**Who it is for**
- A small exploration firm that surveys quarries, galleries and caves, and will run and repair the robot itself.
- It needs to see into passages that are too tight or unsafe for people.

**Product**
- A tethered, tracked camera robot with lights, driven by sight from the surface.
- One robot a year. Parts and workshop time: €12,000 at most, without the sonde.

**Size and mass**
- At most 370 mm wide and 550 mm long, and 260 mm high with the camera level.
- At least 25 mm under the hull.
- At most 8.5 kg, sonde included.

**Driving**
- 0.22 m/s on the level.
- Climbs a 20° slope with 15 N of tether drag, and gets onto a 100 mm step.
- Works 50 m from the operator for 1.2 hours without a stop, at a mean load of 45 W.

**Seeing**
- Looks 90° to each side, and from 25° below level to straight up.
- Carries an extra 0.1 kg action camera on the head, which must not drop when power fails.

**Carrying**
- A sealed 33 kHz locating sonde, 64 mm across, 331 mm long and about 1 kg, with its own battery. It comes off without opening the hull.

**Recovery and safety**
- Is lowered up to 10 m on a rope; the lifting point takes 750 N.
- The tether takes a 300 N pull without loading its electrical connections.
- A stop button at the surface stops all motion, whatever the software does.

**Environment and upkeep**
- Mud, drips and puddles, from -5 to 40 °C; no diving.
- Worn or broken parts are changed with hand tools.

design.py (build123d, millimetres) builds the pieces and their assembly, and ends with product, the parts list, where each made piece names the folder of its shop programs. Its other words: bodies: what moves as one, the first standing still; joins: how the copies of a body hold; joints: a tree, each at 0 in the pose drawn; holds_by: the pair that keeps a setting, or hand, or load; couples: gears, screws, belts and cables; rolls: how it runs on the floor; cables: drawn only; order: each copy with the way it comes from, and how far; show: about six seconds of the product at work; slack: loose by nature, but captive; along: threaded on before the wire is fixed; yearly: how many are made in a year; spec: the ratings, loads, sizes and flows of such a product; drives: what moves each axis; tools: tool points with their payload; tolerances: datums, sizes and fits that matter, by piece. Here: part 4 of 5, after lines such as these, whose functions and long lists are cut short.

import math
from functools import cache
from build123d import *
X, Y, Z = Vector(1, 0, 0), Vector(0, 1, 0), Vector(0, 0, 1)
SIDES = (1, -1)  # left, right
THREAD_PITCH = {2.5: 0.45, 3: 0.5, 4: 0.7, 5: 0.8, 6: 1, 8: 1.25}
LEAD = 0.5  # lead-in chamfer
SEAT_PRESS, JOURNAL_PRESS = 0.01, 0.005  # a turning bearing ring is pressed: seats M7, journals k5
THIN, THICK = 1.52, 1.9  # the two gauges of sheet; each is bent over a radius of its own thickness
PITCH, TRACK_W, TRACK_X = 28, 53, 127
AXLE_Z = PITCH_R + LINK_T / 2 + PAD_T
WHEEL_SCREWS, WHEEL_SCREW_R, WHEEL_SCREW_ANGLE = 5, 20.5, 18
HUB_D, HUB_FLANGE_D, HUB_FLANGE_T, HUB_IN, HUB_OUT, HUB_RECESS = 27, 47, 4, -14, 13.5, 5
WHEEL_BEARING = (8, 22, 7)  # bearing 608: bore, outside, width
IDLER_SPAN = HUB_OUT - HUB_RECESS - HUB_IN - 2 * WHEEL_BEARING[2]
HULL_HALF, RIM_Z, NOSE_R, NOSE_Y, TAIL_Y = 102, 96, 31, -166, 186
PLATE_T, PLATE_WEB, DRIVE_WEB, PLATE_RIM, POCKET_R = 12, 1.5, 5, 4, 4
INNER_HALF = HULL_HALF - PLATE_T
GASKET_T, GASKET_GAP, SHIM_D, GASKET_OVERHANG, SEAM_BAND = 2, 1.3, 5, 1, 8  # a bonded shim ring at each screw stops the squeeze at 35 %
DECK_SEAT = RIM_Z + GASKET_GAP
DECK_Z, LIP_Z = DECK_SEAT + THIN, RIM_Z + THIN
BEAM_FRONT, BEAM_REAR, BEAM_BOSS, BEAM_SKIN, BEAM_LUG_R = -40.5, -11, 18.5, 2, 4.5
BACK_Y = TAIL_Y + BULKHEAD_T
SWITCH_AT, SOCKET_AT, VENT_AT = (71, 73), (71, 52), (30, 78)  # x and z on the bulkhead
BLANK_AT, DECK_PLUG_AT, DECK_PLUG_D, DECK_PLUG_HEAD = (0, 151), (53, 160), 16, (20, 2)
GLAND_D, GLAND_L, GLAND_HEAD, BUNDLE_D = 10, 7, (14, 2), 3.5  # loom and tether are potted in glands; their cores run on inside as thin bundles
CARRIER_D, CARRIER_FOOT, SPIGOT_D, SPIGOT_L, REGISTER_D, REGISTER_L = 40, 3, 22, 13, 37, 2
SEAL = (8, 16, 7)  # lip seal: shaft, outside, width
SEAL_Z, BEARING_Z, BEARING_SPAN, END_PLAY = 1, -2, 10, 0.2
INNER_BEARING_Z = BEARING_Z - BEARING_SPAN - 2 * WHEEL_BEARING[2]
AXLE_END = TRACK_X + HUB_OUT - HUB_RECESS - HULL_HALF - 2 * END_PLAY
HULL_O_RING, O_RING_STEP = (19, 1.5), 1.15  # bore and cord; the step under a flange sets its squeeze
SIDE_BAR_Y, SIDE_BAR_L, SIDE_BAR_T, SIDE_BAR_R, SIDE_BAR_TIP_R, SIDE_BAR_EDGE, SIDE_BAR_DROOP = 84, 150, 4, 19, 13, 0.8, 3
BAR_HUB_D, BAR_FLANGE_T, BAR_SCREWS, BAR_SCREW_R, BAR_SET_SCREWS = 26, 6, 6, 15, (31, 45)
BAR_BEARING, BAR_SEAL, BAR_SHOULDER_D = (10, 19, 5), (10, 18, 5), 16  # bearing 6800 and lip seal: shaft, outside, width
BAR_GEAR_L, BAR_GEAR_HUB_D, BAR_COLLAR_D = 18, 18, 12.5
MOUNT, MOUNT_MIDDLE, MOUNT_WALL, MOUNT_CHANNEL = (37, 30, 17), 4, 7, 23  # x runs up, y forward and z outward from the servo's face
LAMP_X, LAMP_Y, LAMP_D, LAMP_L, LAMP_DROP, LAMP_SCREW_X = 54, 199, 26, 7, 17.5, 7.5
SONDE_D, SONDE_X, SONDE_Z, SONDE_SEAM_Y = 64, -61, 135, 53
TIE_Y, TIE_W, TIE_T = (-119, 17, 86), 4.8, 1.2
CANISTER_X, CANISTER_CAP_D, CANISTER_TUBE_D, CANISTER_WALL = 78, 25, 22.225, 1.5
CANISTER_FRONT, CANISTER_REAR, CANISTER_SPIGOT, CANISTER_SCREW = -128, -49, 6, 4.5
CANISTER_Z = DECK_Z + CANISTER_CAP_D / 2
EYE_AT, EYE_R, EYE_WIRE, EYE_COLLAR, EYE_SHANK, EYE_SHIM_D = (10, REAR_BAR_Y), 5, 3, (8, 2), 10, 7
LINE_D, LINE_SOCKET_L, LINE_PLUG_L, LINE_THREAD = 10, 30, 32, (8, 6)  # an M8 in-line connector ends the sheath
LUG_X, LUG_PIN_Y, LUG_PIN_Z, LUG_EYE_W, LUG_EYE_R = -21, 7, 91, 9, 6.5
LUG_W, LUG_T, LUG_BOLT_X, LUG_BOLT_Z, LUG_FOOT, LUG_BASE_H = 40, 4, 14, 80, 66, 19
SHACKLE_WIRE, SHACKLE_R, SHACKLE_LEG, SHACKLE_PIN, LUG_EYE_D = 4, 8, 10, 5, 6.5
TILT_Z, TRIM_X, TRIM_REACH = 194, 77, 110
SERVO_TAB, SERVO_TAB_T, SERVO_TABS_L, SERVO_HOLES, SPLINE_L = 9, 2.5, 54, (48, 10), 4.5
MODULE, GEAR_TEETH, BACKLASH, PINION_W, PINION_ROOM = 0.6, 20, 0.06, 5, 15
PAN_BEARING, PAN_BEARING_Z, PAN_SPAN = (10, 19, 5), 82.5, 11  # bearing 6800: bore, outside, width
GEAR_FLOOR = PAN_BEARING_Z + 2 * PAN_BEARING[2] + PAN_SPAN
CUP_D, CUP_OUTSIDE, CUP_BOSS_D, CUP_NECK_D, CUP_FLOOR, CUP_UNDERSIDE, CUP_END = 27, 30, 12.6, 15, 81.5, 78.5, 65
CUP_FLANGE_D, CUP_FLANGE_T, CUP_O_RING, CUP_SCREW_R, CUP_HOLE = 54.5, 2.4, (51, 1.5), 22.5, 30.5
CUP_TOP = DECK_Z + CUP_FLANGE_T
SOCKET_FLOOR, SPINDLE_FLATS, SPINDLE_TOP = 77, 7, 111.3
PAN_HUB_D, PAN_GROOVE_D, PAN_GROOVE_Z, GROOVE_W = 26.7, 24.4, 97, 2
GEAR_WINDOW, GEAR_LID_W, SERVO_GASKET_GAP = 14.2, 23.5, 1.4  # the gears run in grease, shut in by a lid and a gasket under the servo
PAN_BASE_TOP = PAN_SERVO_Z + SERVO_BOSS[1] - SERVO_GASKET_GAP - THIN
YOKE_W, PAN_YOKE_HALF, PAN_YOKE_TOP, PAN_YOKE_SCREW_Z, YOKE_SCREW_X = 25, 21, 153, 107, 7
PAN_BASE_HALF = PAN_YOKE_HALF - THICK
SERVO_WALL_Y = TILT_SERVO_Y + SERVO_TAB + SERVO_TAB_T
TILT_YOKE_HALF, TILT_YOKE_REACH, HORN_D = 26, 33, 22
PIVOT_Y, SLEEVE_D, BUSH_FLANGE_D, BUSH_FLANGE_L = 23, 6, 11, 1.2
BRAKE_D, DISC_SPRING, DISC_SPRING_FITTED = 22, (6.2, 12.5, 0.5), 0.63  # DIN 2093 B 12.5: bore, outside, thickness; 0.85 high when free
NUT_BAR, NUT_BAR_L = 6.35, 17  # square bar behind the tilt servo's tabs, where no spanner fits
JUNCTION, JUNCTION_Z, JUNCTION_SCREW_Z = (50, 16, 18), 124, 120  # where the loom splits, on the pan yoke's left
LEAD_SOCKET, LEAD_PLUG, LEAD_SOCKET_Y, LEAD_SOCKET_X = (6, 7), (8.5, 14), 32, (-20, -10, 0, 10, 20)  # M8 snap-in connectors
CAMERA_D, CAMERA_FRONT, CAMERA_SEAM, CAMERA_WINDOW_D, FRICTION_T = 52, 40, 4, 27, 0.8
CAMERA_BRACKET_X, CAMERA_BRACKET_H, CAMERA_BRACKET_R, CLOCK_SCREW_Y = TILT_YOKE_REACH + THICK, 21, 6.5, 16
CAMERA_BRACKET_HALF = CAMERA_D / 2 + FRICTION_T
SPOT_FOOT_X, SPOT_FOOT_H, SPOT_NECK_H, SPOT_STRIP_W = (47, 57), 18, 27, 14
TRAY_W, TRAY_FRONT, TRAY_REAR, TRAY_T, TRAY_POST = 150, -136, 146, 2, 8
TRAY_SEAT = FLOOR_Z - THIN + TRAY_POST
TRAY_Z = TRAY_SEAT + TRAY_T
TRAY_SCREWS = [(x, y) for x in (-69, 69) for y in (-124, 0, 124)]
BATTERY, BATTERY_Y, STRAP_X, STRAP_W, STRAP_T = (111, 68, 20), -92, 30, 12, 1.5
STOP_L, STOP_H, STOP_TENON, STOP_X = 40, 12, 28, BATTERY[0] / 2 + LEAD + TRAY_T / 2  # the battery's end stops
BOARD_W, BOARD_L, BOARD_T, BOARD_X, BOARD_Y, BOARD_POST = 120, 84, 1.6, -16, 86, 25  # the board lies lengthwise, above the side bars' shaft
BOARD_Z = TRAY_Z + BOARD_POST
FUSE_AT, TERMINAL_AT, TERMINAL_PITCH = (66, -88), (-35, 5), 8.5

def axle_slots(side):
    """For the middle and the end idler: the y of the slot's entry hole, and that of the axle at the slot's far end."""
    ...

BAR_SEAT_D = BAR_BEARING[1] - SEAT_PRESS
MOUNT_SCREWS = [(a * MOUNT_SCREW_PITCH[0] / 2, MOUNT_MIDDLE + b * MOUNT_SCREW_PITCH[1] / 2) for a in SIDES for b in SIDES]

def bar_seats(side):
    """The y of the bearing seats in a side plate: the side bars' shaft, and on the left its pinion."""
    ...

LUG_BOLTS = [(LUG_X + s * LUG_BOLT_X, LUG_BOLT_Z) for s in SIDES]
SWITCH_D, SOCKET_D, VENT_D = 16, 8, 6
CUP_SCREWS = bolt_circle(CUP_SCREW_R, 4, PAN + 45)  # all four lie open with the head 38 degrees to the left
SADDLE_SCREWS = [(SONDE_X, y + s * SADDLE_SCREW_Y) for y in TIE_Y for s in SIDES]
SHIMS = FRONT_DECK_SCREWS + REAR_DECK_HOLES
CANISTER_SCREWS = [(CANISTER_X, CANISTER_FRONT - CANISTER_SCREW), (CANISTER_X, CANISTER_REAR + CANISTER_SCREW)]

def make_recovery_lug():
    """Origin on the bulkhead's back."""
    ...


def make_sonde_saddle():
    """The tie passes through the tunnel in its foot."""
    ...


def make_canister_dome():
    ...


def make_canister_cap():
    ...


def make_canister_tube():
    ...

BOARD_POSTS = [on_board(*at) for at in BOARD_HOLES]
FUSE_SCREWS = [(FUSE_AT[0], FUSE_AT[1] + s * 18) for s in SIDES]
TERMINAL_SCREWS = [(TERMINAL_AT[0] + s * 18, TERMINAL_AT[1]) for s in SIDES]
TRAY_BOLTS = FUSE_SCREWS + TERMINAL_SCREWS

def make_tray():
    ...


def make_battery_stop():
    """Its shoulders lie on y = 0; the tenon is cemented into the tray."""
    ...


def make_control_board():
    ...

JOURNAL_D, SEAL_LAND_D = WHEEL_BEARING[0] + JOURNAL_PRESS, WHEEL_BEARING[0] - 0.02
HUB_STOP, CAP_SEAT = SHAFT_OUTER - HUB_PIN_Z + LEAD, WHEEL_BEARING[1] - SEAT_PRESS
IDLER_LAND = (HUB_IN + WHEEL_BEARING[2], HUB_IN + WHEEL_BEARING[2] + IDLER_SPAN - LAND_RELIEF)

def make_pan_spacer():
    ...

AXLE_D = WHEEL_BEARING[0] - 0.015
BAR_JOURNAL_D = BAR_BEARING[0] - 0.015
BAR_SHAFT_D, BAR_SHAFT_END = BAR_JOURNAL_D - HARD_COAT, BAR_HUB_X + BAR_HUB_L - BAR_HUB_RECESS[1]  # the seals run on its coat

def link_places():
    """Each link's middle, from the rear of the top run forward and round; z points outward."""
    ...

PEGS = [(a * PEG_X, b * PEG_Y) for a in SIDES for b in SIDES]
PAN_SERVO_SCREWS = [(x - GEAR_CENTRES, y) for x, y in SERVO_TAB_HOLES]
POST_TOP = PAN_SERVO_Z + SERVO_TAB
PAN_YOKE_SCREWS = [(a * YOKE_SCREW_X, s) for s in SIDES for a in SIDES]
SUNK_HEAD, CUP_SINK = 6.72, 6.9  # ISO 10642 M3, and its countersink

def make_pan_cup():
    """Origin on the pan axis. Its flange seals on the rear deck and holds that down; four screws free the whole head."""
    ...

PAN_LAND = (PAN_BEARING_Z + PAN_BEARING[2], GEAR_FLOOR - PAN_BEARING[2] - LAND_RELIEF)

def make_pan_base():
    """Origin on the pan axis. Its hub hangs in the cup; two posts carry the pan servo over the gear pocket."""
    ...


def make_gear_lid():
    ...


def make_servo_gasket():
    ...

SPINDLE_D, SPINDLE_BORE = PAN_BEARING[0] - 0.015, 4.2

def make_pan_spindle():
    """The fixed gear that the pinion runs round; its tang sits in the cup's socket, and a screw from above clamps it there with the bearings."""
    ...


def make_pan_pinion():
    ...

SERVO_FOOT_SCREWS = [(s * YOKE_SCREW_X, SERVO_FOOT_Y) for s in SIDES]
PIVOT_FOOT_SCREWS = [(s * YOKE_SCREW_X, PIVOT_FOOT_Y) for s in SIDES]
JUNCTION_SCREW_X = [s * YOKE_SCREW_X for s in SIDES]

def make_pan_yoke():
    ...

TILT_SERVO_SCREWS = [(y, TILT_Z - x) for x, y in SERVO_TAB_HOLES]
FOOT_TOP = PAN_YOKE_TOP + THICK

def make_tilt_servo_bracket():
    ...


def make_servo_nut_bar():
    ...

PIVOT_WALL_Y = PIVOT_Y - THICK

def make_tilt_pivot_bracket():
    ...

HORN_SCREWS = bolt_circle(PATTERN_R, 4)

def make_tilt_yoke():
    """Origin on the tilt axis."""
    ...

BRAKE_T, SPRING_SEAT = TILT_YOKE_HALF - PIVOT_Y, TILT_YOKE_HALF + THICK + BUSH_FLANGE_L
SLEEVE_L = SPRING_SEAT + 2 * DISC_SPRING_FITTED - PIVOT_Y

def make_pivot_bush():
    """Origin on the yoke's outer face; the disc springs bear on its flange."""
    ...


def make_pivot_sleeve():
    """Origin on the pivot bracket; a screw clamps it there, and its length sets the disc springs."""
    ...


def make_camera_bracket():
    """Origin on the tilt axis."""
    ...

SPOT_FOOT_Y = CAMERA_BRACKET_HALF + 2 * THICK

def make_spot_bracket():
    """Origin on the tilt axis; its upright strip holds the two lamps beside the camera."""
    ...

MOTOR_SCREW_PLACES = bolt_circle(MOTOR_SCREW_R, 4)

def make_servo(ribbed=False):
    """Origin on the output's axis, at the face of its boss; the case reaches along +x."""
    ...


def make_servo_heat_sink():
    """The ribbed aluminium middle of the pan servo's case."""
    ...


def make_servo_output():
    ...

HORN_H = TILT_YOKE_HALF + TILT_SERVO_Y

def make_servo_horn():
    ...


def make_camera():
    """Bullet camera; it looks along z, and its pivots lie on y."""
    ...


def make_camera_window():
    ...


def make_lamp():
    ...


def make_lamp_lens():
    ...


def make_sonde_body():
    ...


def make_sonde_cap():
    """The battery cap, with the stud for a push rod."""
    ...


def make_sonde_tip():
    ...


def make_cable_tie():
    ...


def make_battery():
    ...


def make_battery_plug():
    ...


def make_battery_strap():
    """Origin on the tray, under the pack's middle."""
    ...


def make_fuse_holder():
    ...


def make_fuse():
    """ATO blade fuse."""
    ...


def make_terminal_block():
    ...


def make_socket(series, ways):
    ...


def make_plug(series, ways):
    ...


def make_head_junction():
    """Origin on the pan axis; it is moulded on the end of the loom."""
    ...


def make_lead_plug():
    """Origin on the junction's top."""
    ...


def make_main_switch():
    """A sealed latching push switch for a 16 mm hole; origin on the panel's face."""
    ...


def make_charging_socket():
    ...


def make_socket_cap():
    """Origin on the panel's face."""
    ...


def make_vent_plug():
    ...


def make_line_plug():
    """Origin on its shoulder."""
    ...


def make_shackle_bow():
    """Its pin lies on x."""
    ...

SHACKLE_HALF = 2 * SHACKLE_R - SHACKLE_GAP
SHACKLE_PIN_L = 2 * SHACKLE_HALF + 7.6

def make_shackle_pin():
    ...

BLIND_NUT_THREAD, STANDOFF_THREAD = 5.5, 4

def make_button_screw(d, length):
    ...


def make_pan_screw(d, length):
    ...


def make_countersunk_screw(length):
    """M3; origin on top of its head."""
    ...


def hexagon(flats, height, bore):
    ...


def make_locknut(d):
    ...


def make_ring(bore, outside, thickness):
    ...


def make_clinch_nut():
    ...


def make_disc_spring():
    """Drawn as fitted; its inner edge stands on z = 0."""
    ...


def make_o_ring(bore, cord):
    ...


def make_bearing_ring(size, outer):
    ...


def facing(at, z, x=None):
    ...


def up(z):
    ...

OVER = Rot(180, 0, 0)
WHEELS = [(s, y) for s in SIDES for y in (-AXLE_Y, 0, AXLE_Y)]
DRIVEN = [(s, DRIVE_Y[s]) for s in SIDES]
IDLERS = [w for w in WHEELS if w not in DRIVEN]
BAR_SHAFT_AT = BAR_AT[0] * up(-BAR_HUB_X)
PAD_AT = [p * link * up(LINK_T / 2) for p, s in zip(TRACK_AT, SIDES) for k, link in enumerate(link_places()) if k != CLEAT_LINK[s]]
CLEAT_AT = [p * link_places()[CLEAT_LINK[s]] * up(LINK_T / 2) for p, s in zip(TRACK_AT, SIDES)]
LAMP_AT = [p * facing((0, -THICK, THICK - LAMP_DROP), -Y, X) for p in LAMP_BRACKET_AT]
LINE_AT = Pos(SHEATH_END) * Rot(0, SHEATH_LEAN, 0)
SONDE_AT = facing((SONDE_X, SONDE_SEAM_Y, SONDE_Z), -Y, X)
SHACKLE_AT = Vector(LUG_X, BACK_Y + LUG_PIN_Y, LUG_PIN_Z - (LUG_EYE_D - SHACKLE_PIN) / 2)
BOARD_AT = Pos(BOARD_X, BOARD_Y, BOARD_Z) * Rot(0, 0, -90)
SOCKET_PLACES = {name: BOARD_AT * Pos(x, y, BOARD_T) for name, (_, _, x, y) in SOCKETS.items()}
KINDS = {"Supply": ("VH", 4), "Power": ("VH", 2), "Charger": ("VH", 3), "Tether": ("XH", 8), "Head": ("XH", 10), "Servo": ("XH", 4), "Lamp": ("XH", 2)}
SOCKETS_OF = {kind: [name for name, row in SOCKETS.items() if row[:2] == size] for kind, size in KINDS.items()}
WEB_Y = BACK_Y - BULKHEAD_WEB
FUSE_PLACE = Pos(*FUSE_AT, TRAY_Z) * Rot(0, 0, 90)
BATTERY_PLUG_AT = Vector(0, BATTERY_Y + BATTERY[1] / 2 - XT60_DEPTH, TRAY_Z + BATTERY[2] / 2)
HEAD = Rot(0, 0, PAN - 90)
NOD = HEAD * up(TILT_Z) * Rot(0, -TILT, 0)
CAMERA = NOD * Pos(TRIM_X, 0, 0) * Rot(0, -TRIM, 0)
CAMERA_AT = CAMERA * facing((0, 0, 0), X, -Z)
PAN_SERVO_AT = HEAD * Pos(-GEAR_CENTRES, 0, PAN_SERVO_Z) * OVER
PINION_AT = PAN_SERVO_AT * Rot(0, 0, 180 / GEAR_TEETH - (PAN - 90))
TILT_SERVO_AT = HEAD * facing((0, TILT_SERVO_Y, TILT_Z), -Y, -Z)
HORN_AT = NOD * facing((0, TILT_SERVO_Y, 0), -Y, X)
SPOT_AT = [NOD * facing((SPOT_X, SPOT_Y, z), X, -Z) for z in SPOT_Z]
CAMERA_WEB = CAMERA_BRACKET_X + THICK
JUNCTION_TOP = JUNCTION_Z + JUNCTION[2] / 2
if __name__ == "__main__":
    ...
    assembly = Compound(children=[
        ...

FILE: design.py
        LINE_AT * up(LINE_SOCKET_L) * make_line_plug(),  # Line plug-1
        Pos(LUG_X, BACK_Y, 0) * make_recovery_lug(),  # Recovery lug-1
        *[facing((x, BACK_Y + LUG_T, z), Y) * make_button_screw(5, 18) for x, z in LUG_BOLTS],  # Lug bolt
        *[facing((x, TAIL_Y, z), -Y, X) * make_locknut(5) for x, z in LUG_BOLTS],  # Lug locknut
        Pos(SHACKLE_AT) * make_shackle_bow(),  # Shackle bow-1
        facing(SHACKLE_AT - X * SHACKLE_HALF, -X) * make_shackle_pin(),  # Shackle pin-1
        facing(SHACKLE_AT + X * SHACKLE_HALF, X, Y) * make_locknut(5),  # Shackle nut-1
        facing((SWITCH_AT[0], BACK_Y, SWITCH_AT[1]), Y) * make_main_switch(),  # Main switch-1
        facing((SWITCH_AT[0], WEB_Y, SWITCH_AT[1]), -Y, X) * hexagon(19, 3, SWITCH_D),  # Switch nut-1
        facing((SOCKET_AT[0], BACK_Y, SOCKET_AT[1]), Y) * make_charging_socket(),  # Charging socket-1
        facing((SOCKET_AT[0], WEB_Y, SOCKET_AT[1]), -Y, X) * hexagon(10, 2, SOCKET_D),  # Socket nut-1
        facing((SOCKET_AT[0], BACK_Y, SOCKET_AT[1]), Y) * make_socket_cap(),  # Socket cap-1
        facing((VENT_AT[0], BACK_Y, VENT_AT[1]), Y, X) * make_vent_plug(),  # Vent plug-1

        facing((CANISTER_X, CANISTER_FRONT, CANISTER_Z), -Y, X) * make_canister_dome(),  # Canister dome-1
        facing((CANISTER_X, CANISTER_FRONT, CANISTER_Z), Y) * make_canister_tube(),  # Canister tube-1
        facing((CANISTER_X, CANISTER_REAR, CANISTER_Z), Y, -X) * make_canister_cap(),  # Canister cap-1
        *[Pos(x, y, DECK_SEAT) * OVER * make_button_screw(3, 8) for x, y in CANISTER_SCREWS],  # Canister screw
        *[Pos(SONDE_X, y, DECK_Z) * make_sonde_saddle() for y in TIE_Y],  # Sonde saddle
        *[Pos(x, y, DECK_Z + 2.2) * make_button_screw(3, 6) for x, y in SADDLE_SCREWS],  # Saddle screw
        SONDE_AT * make_sonde_body(),  # Sonde body-1
        SONDE_AT * make_sonde_cap(),  # Sonde cap-1
        SONDE_AT * make_sonde_tip(),  # Sonde tip-1
        *[SONDE_AT * up(SONDE_SEAM_Y - y) * make_cable_tie() for y in TIE_Y],  # Cable tie

        up(TRAY_SEAT) * make_tray(),  # Tray-1
        *[Pos(x, y, TRAY_Z) * make_button_screw(3, 5) for x, y in TRAY_SCREWS],  # Tray screw
        *[facing((s * STOP_X - TRAY_T / 2, BATTERY_Y, TRAY_Z), X, Y) * make_battery_stop() for s in SIDES],  # Battery stop
        Pos(0, BATTERY_Y, TRAY_Z) * make_battery(),  # Battery-1
        Pos(BATTERY_PLUG_AT) * make_battery_plug(),  # Battery plug-1
        *[Pos(s * STRAP_X, BATTERY_Y, TRAY_Z) * make_battery_strap() for s in SIDES],  # Battery strap
        FUSE_PLACE * make_fuse_holder(),  # Fuse holder-1
        FUSE_PLACE * up(15) * make_fuse(),  # Fuse-1
        Pos(*TERMINAL_AT, TRAY_Z) * make_terminal_block(),  # Terminal block-1
        *[Pos(x, y, TRAY_Z + 3) * make_button_screw(3, 10) for x, y in FUSE_SCREWS + TERMINAL_SCREWS],  # Tray bolt
        *[Pos(x, y, TRAY_SEAT) * OVER * make_locknut(3) for x, y in TRAY_BOLTS],  # Tray nut
        *[Pos(x, y, TRAY_Z) * hexagon(5.5, BOARD_POST, 3) for x, y in BOARD_POSTS],  # Board spacer
        *[Pos(x, y, TRAY_SEAT) * OVER * make_button_screw(3, 6) for x, y in BOARD_POSTS],  # Spacer screw
        BOARD_AT * make_control_board(),  # Control board-1
        *[Pos(x, y, BOARD_Z + BOARD_T) * make_button_screw(3, 6) for x, y in BOARD_POSTS],  # Board screw
        *[SOCKET_PLACES[n] * make_socket(*KINDS["Power"]) for n in SOCKETS_OF["Power"]],  # Power socket
        *[SOCKET_PLACES[n] * make_plug(*KINDS["Power"]) for n in SOCKETS_OF["Power"]],  # Power plug
        *[SOCKET_PLACES[n] * make_socket(*KINDS["Lamp"]) for n in SOCKETS_OF["Lamp"]],  # Lamp socket
        *[SOCKET_PLACES[n] * make_plug(*KINDS["Lamp"]) for n in SOCKETS_OF["Lamp"]],  # Lamp plug
        SOCKET_PLACES["supply"] * make_socket(*KINDS["Supply"]),  # Supply socket-1
        SOCKET_PLACES["supply"] * make_plug(*KINDS["Supply"]),  # Supply plug-1
        SOCKET_PLACES["charger"] * make_socket(*KINDS["Charger"]),  # Charger socket-1
        SOCKET_PLACES["charger"] * make_plug(*KINDS["Charger"]),  # Charger plug-1
        SOCKET_PLACES["tether"] * make_socket(*KINDS["Tether"]),  # Tether socket-1
        SOCKET_PLACES["tether"] * make_plug(*KINDS["Tether"]),  # Tether plug-1
        SOCKET_PLACES["head"] * make_socket(*KINDS["Head"]),  # Head socket-1
        SOCKET_PLACES["head"] * make_plug(*KINDS["Head"]),  # Head plug-1
        SOCKET_PLACES["bar servo"] * make_socket(*KINDS["Servo"]),  # Servo socket-1
        SOCKET_PLACES["bar servo"] * make_plug(*KINDS["Servo"]),  # Servo plug-1

        Pos() * make_pan_cup(),  # Pan cup-1
        up(DECK_Z + O_RING_STEP / 2) * make_o_ring(*CUP_O_RING),  # Cup O-ring-1

        *[Pos(x, y, CUP_TOP - (CUP_SINK - SUNK_HEAD) / 2) * make_countersunk_screw(10) for x, y in CUP_SCREWS],  # Cup screw
        HEAD * make_pan_base(),  # Pan base-1
        HEAD * up(PAN_BASE_TOP) * make_gear_lid(),  # Gear lid-1
        HEAD * up(PAN_BASE_TOP + THIN - (GASKET_T - SERVO_GASKET_GAP) / 2) * make_servo_gasket(),  # Servo gasket-1
        up(PAN_GROOVE_Z + GROOVE_W / 2) * make_o_ring(24, 1.5),  # Pan O-ring-1
        *[up(z) * make_bearing_ring(PAN_BEARING, False) for z in (PAN_BEARING_Z, GEAR_FLOOR - PAN_BEARING[2])],  # Pan bearing inner ring
        *[up(z) * make_bearing_ring(PAN_BEARING, True) for z in (PAN_BEARING_Z, GEAR_FLOOR - PAN_BEARING[2])],  # Pan bearing outer ring
        up(PAN_BEARING_Z + PAN_BEARING[2]) * make_pan_spacer(),  # Pan spacer-1
        Pos() * make_pan_spindle(),  # Pan spindle-1
        up(SPINDLE_TOP) * make_button_screw(4, 40),  # Spindle screw-1
        PAN_SERVO_AT * make_servo(True),  # Pan servo-1
        PAN_SERVO_AT * make_servo_heat_sink(),  # Pan servo heat sink-1
        PINION_AT * make_servo_output(),  # Pan servo output-1
        PINION_AT * up(LEAD) * make_pan_pinion(),  # Pan pinion-1
        PINION_AT * up(LEAD + PINION_W) * make_ring(3.2, 9, 0.8),  # Pinion washer-1
        PINION_AT * up(LEAD + PINION_W + 0.8) * make_button_screw(3, 6),  # Spline screw-1
        *[HEAD * Pos(x, y, POST_TOP + SERVO_TAB_T) * make_pan_screw(3, 8) for x, y in PAN_SERVO_SCREWS],  # Pan servo screw
        HEAD * make_pan_yoke(),  # Pan yoke-1
        *[HEAD * facing((x, s * PAN_YOKE_HALF, PAN_YOKE_SCREW_Z), s * Y) * make_button_screw(3, 6) for x, s in PAN_YOKE_SCREWS],  # Yoke screw
        HEAD * make_head_junction(),  # Head junction-1
        *[HEAD * Pos(x, LEAD_SOCKET_Y, JUNCTION_TOP) * make_lead_plug() for x in LEAD_SOCKET_X],  # Lead plug
        *[HEAD * facing((x, PAN_YOKE_HALF + JUNCTION[1], JUNCTION_SCREW_Z), Y) * make_button_screw(3, 25) for x in JUNCTION_SCREW_X],  # Junction screw
        HEAD * make_tilt_servo_bracket(),  # Tilt servo bracket-1
        HEAD * make_tilt_pivot_bracket(),  # Tilt pivot bracket-1
        *[HEAD * Pos(x, y, FOOT_TOP) * make_button_screw(3, 10) for x, y in SERVO_FOOT_SCREWS + PIVOT_FOOT_SCREWS],  # Foot screw
        *[HEAD * Pos(x, y, PAN_YOKE_TOP - THICK) * OVER * make_locknut(3) for x, y in SERVO_FOOT_SCREWS + PIVOT_FOOT_SCREWS],  # Head nut
        *[HEAD * facing((x, PAN_BASE_HALF, JUNCTION_SCREW_Z), -Y, X) * make_locknut(3) for x in JUNCTION_SCREW_X],  # Head nut
        HEAD * facing((0, PIVOT_WALL_Y, TILT_Z), -Y) * make_clinch_nut(),  # Pivot nut-1
        TILT_SERVO_AT * make_servo(),  # Tilt servo-1
        HORN_AT * make_servo_output(),  # Tilt servo output-1
        *[HEAD * facing((x, SERVO_WALL_Y - SERVO_TAB_T, z), -Y) * make_pan_screw(3, 10) for x, z in TILT_SERVO_SCREWS],  # Tilt servo screw
        *[HEAD * Pos(0, SERVO_WALL_Y + THICK + NUT_BAR / 2, z) * make_servo_nut_bar() for _, z in TILT_SERVO_SCREWS[::2]],  # Servo nut bar
        HORN_AT * make_servo_horn(),  # Servo horn-1
        HORN_AT * up(HORN_H) * make_button_screw(3, 6),  # Spline screw-2
        NOD * make_tilt_yoke(),  # Tilt yoke-1
        *[HORN_AT * Pos(x, y, HORN_H + THICK) * make_button_screw(2.5, 5) for x, y in HORN_SCREWS],  # Horn screw
        NOD * facing((0, TILT_YOKE_HALF + THICK, 0), -Y) * make_pivot_bush(),  # Pivot bush-1
        HEAD * facing((0, PIVOT_Y, TILT_Z), Y) * make_ring(DISC_SPRING[0], BRAKE_D, BRAKE_T),  # Brake washer-1
        *[HEAD * facing((0, SPRING_SEAT + (1 - s) * DISC_SPRING_FITTED, TILT_Z), s * Y) * make_disc_spring() for s in SIDES],  # Disc spring
        HEAD * facing((0, PIVOT_Y, TILT_Z), Y) * make_pivot_sleeve(),  # Pivot sleeve-1
        HEAD * facing((0, PIVOT_Y + SLEEVE_L + 1, TILT_Z), Y) * make_button_screw(3, 12),  # Pivot screw-1
        NOD * make_camera_bracket(),  # Camera bracket-1
        NOD * facing((TILT_YOKE_REACH, 0, 0), -X) * make_button_screw(6, 14),  # Camera bolt-1
        NOD * facing((CAMERA_WEB, 0, 0), X) * make_ring(6.4, 18, 1.6),  # Camera washer-1
        NOD * facing((CAMERA_WEB + 1.6, 0, 0), X) * make_locknut(6),  # Camera locknut-1
        NOD * facing((CAMERA_WEB, CLOCK_SCREW_Y, 0), X) * make_button_screw(3, 10),  # Foot screw-5
        NOD * facing((TILT_YOKE_REACH, CLOCK_SCREW_Y, 0), -X, Z) * make_locknut(3),  # Head nut-7
        NOD * make_spot_bracket(),  # Spot bracket-1
        *[NOD * facing((x, SPOT_FOOT_Y, 0), Y) * make_button_screw(3, 10) for x in SPOT_FOOT_X],  # Foot screw
        *[NOD * facing((x, CAMERA_BRACKET_HALF, 0), -Y, Z) * make_locknut(3) for x in SPOT_FOOT_X],  # Head nut
        *[p * make_lamp() for p in SPOT_AT],  # Camera lamp
        *[p * make_lamp_lens() for p in SPOT_AT],  # Camera lamp lens
        *[p * Pos(s * LAMP_SCREW_X, 0, -THICK) * OVER * make_button_screw(3, 6) for p in SPOT_AT for s in SIDES],  # Lamp screw
        CAMERA_AT * make_camera(),  # Camera-1
        CAMERA_AT * make_camera_window(),  # Camera window-1
        *[CAMERA * facing((0, s * CAMERA_D / 2, 0), s * Y) * make_ring(4.3, 9, FRICTION_T) for s in SIDES],  # Friction washer
        *[CAMERA * facing((0, s * (CAMERA_BRACKET_HALF + THICK), 0), s * Y) * make_pan_screw(4, 8) for s in SIDES],  # Trim screw
    ])


# ---------------------------------------------------------------- product

def n(piece, first=1, last=None):
    """The names of a run of copies."""
    return [f"{piece}-{k}" for k in range(first, (last or first) + 1)]


def lot(piece, index, count):
    """The copies that belong to the index-th of several like sets."""
    return n(piece, index * count + 1, (index + 1) * count)


def point(place, *at):
    return (place * Pos(*at)).position


def way(place, *direction):
    return point(place, *direction) - place.position


def put(copies, direction=None, travel=30):
    copies = [copies] if isinstance(copies, str) else copies
    return {"put": copies} if direction is None else {"put": copies, "from": direction, "travel": travel}


def made(name, material, finish):
    return {name: {"folder": name.lower().replace(" ", "_"), "material": material, "finish": finish}}


def bought(names, what, finish=None, material=None, grams=None, **more):
    row = {"bought": what, "finish": finish, "material": material, "grams": grams, **more}
    return {name: {k: v for k, v in row.items() if v is not None} for name in names.split(", ")}


def thread(d, start, end, male=False, pitch=None):
    return {"male": male, "d": d, "pitch": pitch or THREAD_PITCH[d], "from": start, "to": end}


ALU, SHEET, STAINLESS, ACETAL, EPDM = "aluminium 6061-T6", "aluminium 5052-H32", "stainless steel 303", "acetal (POM)", "rubber EPDM"
TEMPERED = "stainless steel 420"  # bar that is sold quenched and tempered, 600 MPa yield
HARD_ALU, HARD_GREY = "aluminium 7075-T6", "#6f6c62 anodised"
FOAM = "foam"  # soft closed-cell EPDM, ASTM D1056 grade 2A1, which pushes back with 50 kPa at most as fitted
BARE, BRIGHT, ANODISED, BLACK, RUBBER, A2 = "aluminium", "stainless steel", "#141416 anodised", "#18181b plastic", "black rubber", "stainless steel 304"
GEARMOTOR = "geared DC motor 12 V 20 W, 36 mm, 139:1, 43 rpm, 2 N m rated and 6 N m momentary, with suppression capacitors"
PAN_SERVO = "waterproof standard servo with potentiometer, 6 V, metal gears, 2 N m stall, ribbed aluminium middle case"
TILT_SERVO = "waterproof standard servo with potentiometer, 6 V, metal gears, 3 N m stall"
SONDE, BULLET = "locating sonde 33 kHz, 64 mm, sealed IP68, with its own battery", "bullet video camera 12 V 2 W (9 to 15 V), 52 mm, IP67"
LAMP = "LED lamp 12 V 3 W (9 to 15 V), 26 mm, IP67, with a moulded cable gland"
BAR_SERVO_UNIT = "bus servo 12 V (10 to 15 V), RS-485, steel gears, 2 N m rated, 10 N m stall, 28 rpm, with encoder and adjustable current limit"
LINE = "in-line M8 {}, 8-way, shielded, screw-locked, IP68, moulded on its cable"
GLAND_THREAD = [thread(GLAND_D, (0, 0, 0), (0, 0, -GLAND_L), True, 1)]
SPLINE_THREAD = [thread(3, (0, 0, SPLINE_L), (0, 0, SPLINE_L - 7))]

# Set screws, and screws without a locknut, have a nylon locking patch; self-sealing screws have an O-ring under the head; neither is drawn
FASTENERS = {
    "Floor screw": "ISO7380 M3x6 self-sealing", "Canister screw": "ISO7380 M3x8 self-sealing", "Deck screw": "ISO7045 M3x8 self-sealing",
    "Carrier screw": "ISO7380 M4x40 self-sealing", "Lug bolt": "ISO7380 M5x18 self-sealing", "Cup screw": "ISO10642 M3x10 self-sealing",
    "Mount screw": "ISO7380 M3x35 self-sealing", "Mount pin": "ISO2338 3x8",
    "Horn screw": "ISO7380 M2.5x5", "Tray screw": "ISO7380 M3x5", "Lamp screw, Saddle screw, Spacer screw, Board screw, Spline screw": "ISO7380 M3x6",
    "Cleat screw, Block screw": "ISO7380 M3x8", "Tray bolt, Foot screw": "ISO7380 M3x10", "Bulkhead screw, Pivot screw": "ISO7380 M3x12", "Wheel screw": "ISO7380 M3x20",
    "Junction screw": "ISO7380 M3x25", "Frame screw": "ISO7380 M4x18", "Spindle screw": "ISO7380 M4x40", "Camera bolt": "ISO7380 M6x14",
    "Clip screw, Pan servo screw": "ISO7045 M3x8", "Tilt servo screw": "ISO7045 M3x10", "Trim screw": "ISO7045 M4x8", "Motor screw": "ISO4762 M3x12",
    "Jack bolt": "ISO4762 M4x25", "Axle screw": "ISO4762 M5x40", "Coupling set screw": "ISO4026 M4x4", "Hub set screw": "ISO4026 M5x6",
    "Tray nut, Head nut": "ISO10511 M3", "Lug locknut, Shackle nut": "ISO7040 M5", "Camera locknut": "ISO7040 M6",
    "Cross pin": "ISO2338 3x14", "Blanking screw": "ISO7045 M3x6", "Pivot nut": "CLINCH M3"}

PIECES = {
    **made("Hull skin", SHEET, BARE), **made("Left side plate", ALU, BARE), **made("Right side plate", ALU, BARE), **made("Rear bulkhead", ALU, BARE),
    **made("Front cross bar", ALU, BARE), **made("Rear cross bar", ALU, BARE), **made("Middle beam", ALU, BARE), **made("Deck gasket", FOAM, RUBBER),
    **made("Front deck", SHEET, BARE), **made("Rear deck", SHEET, "#4b4e58 anodised"), **made("Nose strip", EPDM, RUBBER),
    **made("Bearing carrier", ALU, BARE), **made("Motor bell", ALU, BARE), **made("Drive shaft", TEMPERED, BRIGHT), **made("Coupling", HARD_ALU, HARD_GREY),
    **made("Drive hub", ALU, BARE), **made("Idler hub", ALU, BARE), **made("Idler axle", HARD_ALU, HARD_GREY), **made("Idler spacer", STAINLESS, BRIGHT),
    **made("Tension block", ALU, BARE), **made("Inner wheel disc", "ASA", BLACK), **made("Outer wheel disc", "ASA", BLACK), **made("Sprocket", ACETAL, BLACK),
    **made("Hub cap", ACETAL, BLACK), **made("Tread pad", EPDM, "#57555a rubber"), **made("Cleat", ACETAL, BLACK),
    **made("Bar shaft", HARD_ALU, HARD_GREY), **made("Bar hub", ALU, BARE), **made("Side bar", ALU, ANODISED),
    **made("Lamp bracket", SHEET, ANODISED), **made("Recovery lug", ALU, BARE), **made("Sonde saddle", "ASA", BLACK),
    **made("Canister dome", ALU, "polished aluminium"), **made("Canister tube", ALU, "polished aluminium"), **made("Canister cap", ALU, "polished aluminium"),
    **made("Tray", "ABS", "white plastic"), **made("Control board", "FR4", "green plastic"),
    **made("Pan base", ALU, ANODISED), **made("Pan spacer", STAINLESS, BRIGHT), **made("Pan spindle", TEMPERED, BRIGHT), **made("Pan pinion", TEMPERED, BRIGHT),
    **made("Pan yoke", SHEET, ANODISED), **made("Tilt servo bracket", SHEET, ANODISED), **made("Tilt pivot bracket", SHEET, ANODISED),
    **made("Tilt yoke", SHEET, ANODISED), **made("Pivot bush", "phosphor bronze", "bronze"), **made("Pivot sleeve", STAINLESS, BRIGHT),
    **made("Camera bracket", SHEET, BARE), **made("Spot bracket", SHEET, ANODISED), **made("Servo nut bar", ALU, ANODISED),
    **made("Pan cup", ALU, ANODISED), **made("Gear lid", SHEET, BARE), **made("Servo gasket", FOAM, RUBBER), **made("Axle nut", STAINLESS, BRIGHT),
    **made("Battery stop", "ABS", "white plastic"), **made("Rear lamp bracket", SHEET, ANODISED),
    **made("Bar gear", HARD_ALU, HARD_GREY), **made("Bar pinion", TEMPERED, BRIGHT), **made("Bar servo mount", ALU, BARE),

    **bought("Link track", "track chain, 28 mm pitch, 53 wide, 36 moulded links with four pad holes each and stainless pins", "#767a90 plastic", "PA6", 300),
    **bought("Gearmotor", GEARMOTOR, "zinc steel", "steel", 340, threads=[thread(3, (x, y, 0), (x, y, -7)) for x, y in MOTOR_SCREW_PLACES]),
    **bought("Gearmotor shaft", GEARMOTOR, "steel", "steel", 11),
    **bought("Pan servo", PAN_SERVO, BLACK, "PA6-GF30", 52), **bought("Pan servo heat sink", PAN_SERVO, BARE, ALU, 9),
    **bought("Pan servo output", PAN_SERVO, "steel", A2, 2, threads=SPLINE_THREAD),
    **bought("Tilt servo", TILT_SERVO, BLACK, "PA6-GF30", 60), **bought("Tilt servo output", TILT_SERVO, "steel", A2, 2, threads=SPLINE_THREAD),
    **bought("Bar servo", BAR_SERVO_UNIT, BLACK, ALU, 158, threads=[thread(3, (x, y, 0), (x, y, -8)) for x, y in MOUNT_SCREWS]),
    **bought("Bar servo output", BAR_SERVO_UNIT, "steel", "steel", 7),
    **bought("Servo horn", "disc horn for a 25-tooth servo spline", ANODISED, ALU, 3,
             threads=[thread(2.5, (x, y, HORN_H), (x, y, HORN_H - 2.5)) for x, y in HORN_SCREWS]),
    **bought("Camera", BULLET, "silver paint", ALU, 150, threads=[thread(4, (0, s * CAMERA_D / 2, 0), (0, s * (CAMERA_D / 2 - 7), 0)) for s in SIDES]),
    **bought("Camera window", BULLET, "#2a161c glass", "glass", 3),
    **bought("Hull lamp, Camera lamp", LAMP, BARE, ALU, 10, threads=[thread(3, (s * LAMP_SCREW_X, 0, 0), (s * LAMP_SCREW_X, 0, 5.2)) for s in SIDES]),
    **bought("Hull lamp lens, Camera lamp lens", LAMP, "#fffbea plastic", "PC", 1),
    **bought("Sonde body", SONDE, "#b4bcbc plastic", "PVC", 780), **bought("Sonde cap", SONDE, "#b4bcbc plastic", "PVC", 170),
    **bought("Sonde tip", SONDE, "#e8412f plastic", "PVC", 9),
    **bought("Cable tie", "releasable cable tie 4.8 x 300", "#c4d0e0 plastic", "PA6", 2, flexible=True),
    **bought("Battery", "lithium-ion pack 11.1 V 7 Ah, six 18650 cells of 3.5 Ah, with protection board, balancer, thermistor and XT60 socket", "blue plastic", "PVC", 320),
    **bought("Battery plug", "XT60 plug, keyed", "yellow plastic", "PA6", 3.5),
    **bought("Battery strap", "hook-and-loop strap 12 x 250", "black fabric", "fabric", 3),
    **bought("Fuse holder", "blade fuse holder 32 V 30 A", BLACK, "PA6", 9), **bought("Fuse", "ATO blade fuse 10 A", "red plastic", "PA6", 2),
    **bought("Terminal block", "barrier terminal block, 3-way, 20 A", BLACK, "PA6", 14),
    # Switch, socket, vent, glands, deck plug and tether eye are sold with a sealing ring under the head, which is not drawn
    **bought("Main switch", "latching push switch 12 V 15 A, 16 mm, IP67, with panel seal", BRIGHT, A2, 16,
             threads=[thread(SWITCH_D, (0, 0, 0), (0, 0, -14), True, 1)]),
    **bought("Switch nut", "panel nut M16x1", BRIGHT, A2, 3, threads=[thread(SWITCH_D, (0, 0, 0), (0, 0, 3), pitch=1)]),
    **bought("Charging socket", "sealed DC socket 5.5 x 2.1, 5 A, IP68, M8x1, with panel seal", BRIGHT, A2, 4,
             threads=[thread(SOCKET_D, (0, 0, 0), (0, 0, -8), True, 1)]),
    **bought("Socket nut", "panel nut M8x1", BRIGHT, A2, 0.6, threads=[thread(SOCKET_D, (0, 0, 0), (0, 0, 2), pitch=1)]),
    **bought("Socket cap", "rubber cap for a 5.5 mm DC socket", RUBBER, EPDM, 0.4),
    **bought("Vent plug", "membrane vent plug M6x0.75, IP68, with panel seal", BLACK, "PA6", 1, threads=[thread(VENT_D, (0, 0, 0), (0, 0, -6), True, 0.75)]),
    **bought("Head junction", "distribution block IP67 with five keyed M8 sockets and an angled outlet, moulded on a 10-core lead", BLACK, "PA6", 19),
    **bought("Lead plug", "keyed M8 snap-in plug, IP67, 4 A, moulded on its lead", BLACK, "PA6", 2),
    **{k: v for kind, (series, ways) in KINDS.items() for part, what in (("socket", "header"), ("plug", "housing with crimp contacts"))
       for k, v in bought(f"{kind} {part}", f"JST {series} {what}, {ways}-way, keyed", "white plastic", "PA6", 1).items()},
    **bought("Indicator LED", "LED 5", "red plastic"), **bought("LED holder", "rubber panel bush for a 5 mm LED", RUBBER, EPDM, 0.2),
    **bought("Loom gland", "potted cable gland M10x1 for a 7 mm cable, IP68, with panel seal", BLACK, "PA6", 1.5, threads=GLAND_THREAD),
    **bought("Tether gland", "potted elbow cable gland M10x1 for a 5 mm cable, IP68, with panel seal", BLACK, "PA6", 2, threads=GLAND_THREAD),
    **bought("Gland nut", "panel nut M10x1", BRIGHT, A2, 1.6, threads=[thread(GLAND_D, (0, 0, 0), (0, 0, 3), pitch=1)]),
    **bought("Deck plug", "blanking plug M16x1, IP68, with panel seal", BLACK, "PA6", 2.2, threads=[thread(DECK_PLUG_D, (0, 0, 0), (0, 0, -GLAND_L), True, 1)]),
    **bought("Deck plug nut", "panel nut M16x1", BRIGHT, A2, 3, threads=[thread(DECK_PLUG_D, (0, 0, 0), (0, 0, 3), pitch=1)]),
    **bought("Line socket", LINE.format("socket"), BLACK, "TPU", 5,
             threads=[thread(LINE_THREAD[0], (0, 0, LINE_SOCKET_L), (0, 0, LINE_SOCKET_L - LINE_THREAD[1] - 1), pitch=1)]),
    **bought("Line plug", LINE.format("plug"), BLACK, "TPU", 6, threads=[thread(LINE_THREAD[0], (0, 0, 0), (0, 0, -LINE_THREAD[1]), True, 1)]),
    **bought("Quick link", "quick link 2.5 mm with a screw gate, 1 kN working load", "blackened steel", "stainless steel 316", 2.5),
    **bought("Lead bush", "push-in sealing bush 5 for a 2.5 mm cable", RUBBER, EPDM, 0.2),
    **bought("Cable clip", "P-clip 5.5 mm", BRIGHT, A2, 2), **bought("Saddle clip", "saddle clip 6 mm", BRIGHT, A2, 3),
    **bought("Shackle bow", "D-shackle bow 4 mm, bolt type, 1.5 kN working load", BRIGHT, "stainless steel 316", 9),
    **bought("Shackle pin", "bolt M5 for a D-shackle", BRIGHT, "stainless steel 316", 5.5,
             threads=[thread(SHACKLE_PIN, (0, 0, 2 - 2 * SHACKLE_HALF), (0, 0, -SHACKLE_PIN_L), True)]),
    **bought("Tether eye", "collar eye bolt M4 x 10, 0.5 kN working load, with sealing ring", BRIGHT, "stainless steel 316", 3.5,
             threads=[thread(4, (0, 0, 0), (0, 0, -EYE_SHANK), True)]),
    **bought("Lip seal", "rotary shaft seal 8 x 16 x 7 NBR", RUBBER, "rubber NBR", 2), **bought("V-ring", "V-ring seal V-8A NBR", RUBBER, "rubber NBR", 0.4),
    **bought("Bar seal", "rotary shaft seal 10 x 18 x 5 NBR, with dust lip", RUBBER, "rubber NBR", 1.6),
    **bought("Hub pin", "coiled spring pin ISO 8750 3 x 26", BRIGHT, A2, 1), **bought("Bar circlip", "circlip DIN 471 10 x 1", BRIGHT, A2, 0.35, flexible=True),
    **bought("Hub key", "parallel key DIN 6885 A 3 x 3 x 25", BRIGHT, A2, 1.7), **bought("Gear key", "parallel key DIN 6885 A 3 x 3 x 14", BRIGHT, A2, 0.9),
    **bought("Brake washer", "friction washer 6.2 x 22 x 3, moulded lining, friction 0.3 wet or dry", BLACK, "bakelite", 1.9),
    **bought("Disc spring", "disc spring DIN 2093 B 12.5 x 6.2 x 0.5, free height 0.85", BRIGHT, "stainless spring steel 301", 0.36, flexible=True),
    **bought("Clinch nut", "blind self-clinching nut M3", BRIGHT, A2, 0.8, threads=[thread(3, (0, 0, -0.9), (0, 0, BLIND_NUT_THREAD))]),
    **bought("Floor standoff", "blind self-clinching standoff M3 x 8", BARE, "aluminium 7075-T6", 0.45,
             threads=[thread(3, (0, 0, TRAY_POST), (0, 0, TRAY_POST - STANDOFF_THREAD))]),
    **bought("Board spacer", "hexagon spacer M3 x 25", BARE, ALU, 1.4, threads=[thread(3, (0, 0, 0), (0, 0, BOARD_POST))]),
    **bought("Deck shim", "spacer ring 3.2 x 5 x 1.3", BRIGHT, A2, 0.12), **bought("Axle washer", "thick washer 5.3 x 12 x 2", BRIGHT, A2, 1.4),
    **bought("Eye shim", "spacer ring 4.3 x 7 x 1.3", BRIGHT, A2, 0.25),
    **bought("Camera washer", "large washer ISO 7093 M6", BRIGHT, A2, 3), **bought("Pinion washer", "large washer ISO 7093 M3", BRIGHT, A2, 0.3),
    # All bearings are the stainless kind with two rubber seals
    **bought("Wheel bearing inner ring", "BEARING 608", BRIGHT, grams=4), **bought("Wheel bearing outer ring", "BEARING 608", BRIGHT, grams=8),
    **bought("Pan bearing inner ring, Pan bearing outer ring, Bar bearing inner ring, Bar bearing outer ring", "BEARING 6800", BRIGHT),
    **bought("Carrier O-ring", "ORING 19x1.5"), **bought("Pan O-ring", "ORING 24x1.5"), **bought("Cup O-ring", "ORING 51x1.5"),
    **bought("Friction washer", "NYLON M4"),
    **{k: v for names, what in FASTENERS.items() for k, v in bought(names, what, BRIGHT, A2).items()},
    **bought("Bar screw", "ISO7380 M3x10", "blackened steel", A2), **bought("Rear bracket screw", "ISO7380 M3x10 self-sealing", "blackened steel", A2),
    **bought("Bracket screw, Yoke screw", "ISO7380 M3x6", "blackened steel", A2),
}


def fit(d, band, *places):
    """The band of a round face, with a z on each seat."""
    return [{"at": [d / 2, 0, z], "size": band} for z in places]


def face(d, within, *places):
    return [{"at": [d / 2, 0, z], "place": within} for z in places]


FITS = {
    "Idler hub": fit(CAP_SEAT, "JS7", HUB_IN + 3, HUB_OUT - HUB_RECESS - 3) + face(21, 0.1, *IDLER_LAND), "Idler spacer": face(10, 0.05, 0, IDLER_SPAN),
    "Idler axle": fit(AXLE_D, "js7", AXLE_END - 3), "Drive hub": fit(WHEEL_BEARING[0], "H8", HUB_IN + 3) + fit(CAP_SEAT, "JS7", HUB_OUT - 2),
    "Pan base": fit(PAN_BEARING[1] - SEAT_PRESS, "JS7", PAN_BEARING_Z + 3, GEAR_FLOOR - 3) + face(18, 0.1, *PAN_LAND),
    "Pan spacer": face(11.5, 0.05, 0, PAN_SPAN), "Pan spindle": fit(SPINDLE_D, "js7", GEAR_FLOOR - 3), "Pan cup": fit(CUP_D, "H8", PAN_GROOVE_Z),
    "Bearing carrier": fit(WHEEL_BEARING[1], "H7", BEARING_Z - 3) + fit(SEAL[1], "H8", SEAL_Z + 3) + fit(SPIGOT_D - 0.05, "js8", SPIGOT_L - 3),
    "Drive shaft": fit(JOURNAL_D, "js5", INNER_BEARING_Z + 3, BEARING_Z - 3) + fit(SEAL_LAND_D, "js7", SEAL_Z + 3),
    "Bar shaft": fit(-BAR_SHAFT_D, "js7", -INNER_HALF - 3, INNER_HALF + 3), "Bar pinion": fit(BAR_JOURNAL_D, "js7", MOUNT_WALL - 2, MOUNT[2] + 2),
    "Bar gear": fit(-BAR_BEARING[0], "H7", BAR_GEAR_L / 2), "Bar hub": fit(-BAR_BEARING[0], "H8", BAR_SET_SCREWS[0]),
    "Bar servo mount": fit(BAR_SEAT_D, "JS7", MOUNT_WALL - 2),
    **{name: [{"at": [s * (3 - PLATE_T), y, AXLE_Z + BAR_SEAT_D / 2], "size": "JS7"} for y in bar_seats(s)]
       + [{"at": [-s * 3, SIDE_BAR_Y, AXLE_Z + BAR_SEAL[1] / 2], "size": "H8"}] for name, s in zip(("Left side plate", "Right side plate"), SIDES)}}

WHEEL_NAMES = ["left track", "left middle wheel", "left rear wheel", "right front wheel", "right middle wheel", "right track"]
LINKS = len(link_places())


def wheel_body(k):
    shared = [f"{piece}-{k + 1}" for piece in ("Inner wheel disc", "Sprocket", "Outer wheel disc", "Hub cap")] + lot("Wheel screw", k, WHEEL_SCREWS)
    if WHEELS[k] in DRIVEN:
        d = DRIVEN.index(WHEELS[k])
        turning = [f"{piece}-{d + 1}" for piece in ("Drive shaft", "Cross pin", "Coupling", "Gearmotor shaft", "V-ring", "Drive hub", "Hub pin")]
        return shared + turning + lot("Coupling set screw", d, 2) + lot("Wheel bearing inner ring", d, 2)
    i = IDLERS.index(WHEELS[k])
    return shared + n("Idler hub", i + 1) + lot("Wheel bearing outer ring", i + 2, 2)


BODIES = {
    "hull": ["Hull skin-1"],
    **{name: wheel_body(k) for k, name in enumerate(WHEEL_NAMES)},
    "side bars": ["Bar shaft-1", "Bar gear-1", "Gear key-1", *n("Bar circlip", 1, 2), *n("Bar bearing inner ring", 1, 2), *n("Hub key", 1, 2),
                  *n("Bar hub", 1, 2), *n("Hub set screw", 1, 4), *n("Side bar", 1, 2), *n("Bar screw", 1, 2 * BAR_SCREWS)],
    "bar pinion": ["Bar pinion-1", "Bar servo output-1", *n("Bar bearing inner ring", 3, 4)],
    "pan": ["Pan base-1", "Pan O-ring-1", *n("Pan bearing outer ring", 1, 2), "Pan servo-1", "Pan servo heat sink-1", *n("Pan servo screw", 1, 4), "Pan yoke-1",
            *n("Yoke screw", 1, 4), "Head junction-1", *n("Junction screw", 1, 2), "Tilt servo bracket-1", "Tilt pivot bracket-1", *n("Foot screw", 1, 4),
            *n("Head nut", 1, 6), "Tilt servo-1", *n("Tilt servo screw", 1, 4), *n("Servo nut bar", 1, 2), "Pivot nut-1", "Pivot sleeve-1", "Pivot screw-1",
            "Gear lid-1", "Servo gasket-1", *n("Lead plug", 1, 5), "Brake washer-1", *n("Disc spring", 1, 2)],
    "pan pinion": ["Pan pinion-1", "Pan servo output-1", "Pinion washer-1", "Spline screw-1"],
    "tilt": ["Tilt yoke-1", "Tilt servo output-1", "Servo horn-1", "Spline screw-2", *n("Horn screw", 1, 4), "Pivot bush-1", "Camera bracket-1",
             "Camera bolt-1", "Camera washer-1", "Camera locknut-1", *n("Foot screw", 5, 7), *n("Head nut", 7, 9), "Spot bracket-1", *n("Camera lamp", 1, 2),
             *n("Camera lamp lens", 1, 2), *n("Lamp screw", 9, 12)],
    "camera": ["Camera-1", "Camera window-1", *n("Friction washer", 1, 2), *n("Trim screw", 1, 2)],
    "shackle": ["Shackle bow-1", "Shackle pin-1", "Shackle nut-1"],
    "tether end": ["Line socket-1", "Line plug-1"],
}

CLINCHED = {"Hull skin-1": n("Clinch nut", 1, 4) + n("Floor standoff", 1, 6), "Front deck-1": n("Clinch nut", 5, 6), "Rear deck-1": n("Clinch nut", 7, 14),
            "Tilt pivot bracket-1": ["Pivot nut-1"]}


def shim_seat(x, y):
    """What lies under the shim at this place."""
    if abs(x) > INNER_HALF:
        return "Left side plate-1" if x > 0 else "Right side plate-1"
    return "Front cross bar-1" if y < BEAM_FRONT else "Rear cross bar-1" if y > SIDE_BAR_Y else "Middle beam-1"


JOINS = [
    # A self-clinching fastener is pressed in until the sheet flows into its groove, which is not drawn
    *([nut, sheet, "press"] for sheet, nuts in CLINCHED.items() for nut in nuts),
    # The screws carry the hull's seams and the lug; the joint itself is a bed of polyurethane sealant
    *([plate, other, "glue"] for plate in ("Left side plate-1", "Right side plate-1")
      for other in ("Hull skin-1", "Rear bulkhead-1", "Front cross bar-1", "Middle beam-1", "Rear cross bar-1")),
    *(["Rear bulkhead-1", other, "glue"] for other in ("Hull skin-1", "Rear cross bar-1", "Recovery lug-1")), ["Front cross bar-1", "Hull skin-1", "glue"],

    *([f"Deck shim-{k + 1}", shim_seat(*at), "glue"] for k, at in enumerate(SHIMS)), ["Eye shim-1", "Rear cross bar-1", "glue"], ["Gear lid-1", "Pan base-1", "glue"],
    *([stop, "Tray-1", "glue"] for stop in n("Battery stop", 1, 2)),
    # Lenses and the sonde's tip come fitted by their makers
    *([f"{lamp} lens-{k + 1}", f"{lamp}-{k + 1}", "glue"] for lamp, places in (("Hull lamp", LAMP_AT), ("Camera lamp", SPOT_AT)) for k in range(len(places))),
    ["Sonde tip-1", "Sonde body-1", "press"],
    ["Nose strip-1", "Hull skin-1", "glue"], ["Quick link-1", "Tether eye-1", "linked"],
    *([bush, wall, "press"] for bush, wall in zip(n("Lead bush", 1, 4), 2 * ["Hull skin-1"] + 2 * ["Rear bulkhead-1"])),
    ["LED holder-1", "Rear deck-1", "press"], ["Indicator LED-1", "LED holder-1", "press"], ["Socket cap-1", "Charging socket-1", "press"],
    ["Canister tube-1", "Canister dome-1", "glue"], ["Canister tube-1", "Canister cap-1", "glue"],
    *([tie, held, "tie"] for k, tie in enumerate(n("Cable tie", 1, 3))
      for held in (f"Sonde saddle-{k + 1}", "Sonde body-1" if TIE_Y[k] < SONDE_SEAM_Y else "Sonde cap-1")),
    *([strap, held, "tie"] for strap in n("Battery strap", 1, 2) for held in ("Tray-1", "Battery-1")),
    # Fuse and plugs are pushed in by hand, and come out again
    ["Fuse-1", "Fuse holder-1", "press"], ["Battery plug-1", "Battery-1", "press"], *([plug, "Head junction-1", "press"] for plug in n("Lead plug", 1, 5)),
    *(pair for kind, names in SOCKETS_OF.items() for k in range(1, len(names) + 1)
      for pair in ([f"{kind} socket-{k}", "Control board-1", "solder"], [f"{kind} plug-{k}", f"{kind} socket-{k}", "press"])),
    *([f"{a}-{k}", f"{b}-{k}", "press"] for k in (1, 2) for a, b in (("Lip seal", "Bearing carrier"), ("Cross pin", "Drive shaft"), ("V-ring", "Drive shaft"),
                                                                     ("Hub pin", "Drive shaft"), ("Hub pin", "Drive hub"))),
    *([f"Hub cap-{k + 1}", next(copy for copy in wheel_body(k) if " hub-" in copy), "press"] for k in range(len(WHEELS))),
    *([ring, f"Drive shaft-{d + 1}", "press"] for d in range(2) for ring in lot("Wheel bearing inner ring", d, 2)),
    *([ring, f"Idler hub-{i + 1}", "press"] for i in range(4) for ring in lot("Wheel bearing outer ring", i + 2, 2)),
    *([pad, f"Link track-{t + 1}", "snap"] for t in range(2) for pad in lot("Tread pad", t, LINKS - 1)),
    *([f"{piece}-{k + 1}", plate, "press"] for k, plate in enumerate(("Left side plate-1", "Right side plate-1")) for piece in ("Bar seal", "Bar bearing outer ring")),
    ["Bar bearing outer ring-3", "Left side plate-1", "press"],
    *([copy, "Bar servo mount-1", "press"] for copy in ("Bar bearing outer ring-4", *n("Mount pin", 1, 2))),
    *([clip, "Bar shaft-1", "snap"] for clip in n("Bar circlip", 1, 2)),
    *([ring, "Pan base-1", "press"] for ring in n("Pan bearing outer ring", 1, 2)), ["Pivot bush-1", "Tilt yoke-1", "press"],
]


def bearing(k):
    return [f"Wheel bearing inner ring-{k}", f"Wheel bearing outer ring-{k}"]


def bar_bearing(k):
    return [f"Bar bearing inner ring-{k}", f"Bar bearing outer ring-{k}"]


MOUNT_STEPS = [put("Bar servo mount-1"), put(bar_bearing(4), X, 20), put(n("Mount pin", 1, 2), X, 10), put("Bar pinion-1", X, 20),
               put(["Bar servo-1", "Bar servo output-1"], -X, 15)]
BAR_UP = way(BAR_SHAFT_AT, 1, 0, 0)
BAR_SHAFT_STEPS = [put("Bar shaft-1"), put(n("Bar circlip", 1, 2), -BAR_UP, 15), put("Gear key-1", BAR_UP, 10), put("Bar gear-1", X, 90)]
BAR_DRIVE_STEPS = [put(bar_bearing(3), -X, 10), {"group": "bar shaft", "steps": BAR_SHAFT_STEPS}, put("@bar shaft", -X, 75),
                   {"group": "bar servo", "steps": MOUNT_STEPS}, put("@bar servo", -X, 15), put(n("Mount screw", 1, 4), X, 40)]


def side_steps(d):
    """One side plate with its drives and tensioner, built on the bench."""
    s, k = SIDES[d], d + 1
    out, idlers = s * X, [(i + 1, y) for i, (side, y) in enumerate(IDLERS) if side == s]
    shaft = [put(f"Drive shaft-{k}"), put(bearing(2 * d + 1), out, 45), put(bearing(2 * d + 2), -out, 20), put(f"Cross pin-{k}", Y)]
    carrier = [put(f"Bearing carrier-{k}"), put(f"Lip seal-{k}", -out, 40), {"group": f"shaft {k}", "steps": shaft}, put(f"@shaft {k}", -out, 70),
               put(f"Carrier O-ring-{k}", out, 45)]
    motor = [put([f"Gearmotor-{k}", f"Gearmotor shaft-{k}"]), put(f"Coupling-{k}", out), put(lot("Coupling set screw", d, 2), Z, 10),
             put(f"Motor bell-{k}", out, 40), put(lot("Motor screw", d, 4), out, 40)]
    jack = [put(f"Tension block-{k}"), put(f"Jack bolt-{k}", -s * Y, 20)]
    nuts = [{"put": [f"Axle nut-{i}"], "path": [Y * (axle_slots(s)[bool(y)][0] - y), out * 15]} for i, y in idlers]
    return [put(("Left side plate-1", "Right side plate-1")[d]), *nuts, {"group": f"tensioner {k}", "steps": jack}, put(f"@tensioner {k}", out),
            put(lot("Block screw", d, 2), out, 10), put(bar_bearing(k), -out, 10), *(BAR_DRIVE_STEPS if s > 0 else []),
            {"group": f"carrier {k}", "steps": carrier}, put(f"@carrier {k}", -out, 60), {"group": f"motor {k}", "steps": motor}, put(f"@motor {k}", -out, 20),
            put(lot("Carrier screw", d, 4), out, 45)]


def wheel_steps(k):
    out = WHEELS[k][0] * X
    if WHEELS[k] in DRIVEN:
        d = DRIVEN.index(WHEELS[k])
        steps = [put(f"V-ring-{d + 1}", out, 30), put(f"Drive hub-{d + 1}", out, 40), put(f"Hub pin-{d + 1}", Y)]
    else:
        i = IDLERS.index(WHEELS[k]) + 1
        inside = [put(f"Idler hub-{i}"), put(bearing(2 * i + 3), -out, 15), put(f"Idler spacer-{i}", out), put(bearing(2 * i + 4), out, 20)]
        steps = [{"group": f"idler hub {i}", "steps": [*inside, put(f"Idler axle-{i}", -out)]}, put(f"@idler hub {i}", out, 40), put(f"Axle washer-{i}", out),
                 put(f"Axle screw-{i}", out, 45)]
    return steps + [put(f"{piece}-{k + 1}", out, 45) for piece in ("Inner wheel disc", "Sprocket", "Outer wheel disc")] \
        + [put(lot("Wheel screw", k, WHEEL_SCREWS), out, 40)]


def cleat_screw_path(at, outside, side):
    """An inner screw comes in between the wheels, and then along the hull."""
    along = [Y * (SIDE_BAR_Y - at.Y) - outside * 10] if side * at.X < TRACK_X else []
    return [-outside * 12, *along, side * X * 70]


def track_steps(t):
    """The pads go on on the bench, those that face one way together; the track is wrapped round its wheels, and then takes its cleats."""
    ways, outside = {}, way(CLEAT_AT[t], 0, 0, 1)
    for pad, place in zip(lot("Tread pad", t, LINKS - 1), PAD_AT[t * (LINKS - 1):]):
        ways.setdefault(tuple(round(v, 4) + 0 for v in way(place, 0, 0, 1)), []).append(pad)
    return [{"group": f"track {t + 1}", "steps": [put(f"Link track-{t + 1}"), *(put(pads, direction, 10) for direction, pads in ways.items())]},
            {"put": [f"@track {t + 1}"], "in_place": "wound"}, put(lot("Cleat", t, 2), outside, 10),
            *({"put": [screw], "path": cleat_screw_path(point(CLEAT_AT[t], *at, 0), outside, SIDES[t])} for screw, at in zip(lot("Cleat screw", t, 4), PEGS))]


def lamp_steps(k):
    back, (bracket, screw) = way(LAMP_AT[k], 0, 0, -1), (("Lamp bracket", "Bracket screw"), ("Rear lamp bracket", "Rear bracket screw"))[k // 2]
    return [{"group": f"lamp {k + 1}", "steps": [put(n(bracket, k % 2 + 1)), put([f"Hull lamp-{k + 1}", f"Hull lamp lens-{k + 1}"], -back, 10),
                                                 put(lot("Lamp screw", k, 2), back, 10)]},
            put(f"@lamp {k + 1}", Z, 40), put(lot(screw, k % 2, 2), Z, 15)]


LEFT, AHEAD, SIGHT = way(HEAD, 0, 1, 0), way(HEAD, 1, 0, 0), way(NOD, 1, 0, 0)
SOCKET_COPIES = {part: [f"{kind} {part}-{k + 1}" for kind, names in SOCKETS_OF.items() for k in range(len(names))] for part in ("socket", "plug")}
TRAY_STEPS = [
    put("Tray-1"), put(["Fuse holder-1", "Terminal block-1", *n("Board spacer", 1, 4), *n("Battery stop", 1, 2)], Z),
    put(n("Tray bolt", 1, 4), Z), put(n("Tray nut", 1, 4), -Z, 10), put(n("Spacer screw", 1, 4), -Z, 10),
    {"group": "board", "steps": [put("Control board-1"), put(SOCKET_COPIES["socket"], Z, 10)]}, put("@board", Z), put(n("Board screw", 1, 4), Z),
    put("Battery-1", Z), {"put": n("Battery strap", 1, 2), "in_place": "tied"}]
BULKHEAD_STEPS = [
    put("Rear bulkhead-1"), put(["Recovery lug-1", "Main switch-1", "Charging socket-1", "Vent plug-1", *n("Lead bush", 3, 4)], Y),
    put([*n("Lug bolt", 1, 2), "Socket cap-1"], Y), put([*n("Lug locknut", 1, 2), "Switch nut-1", "Socket nut-1"], -Y)]
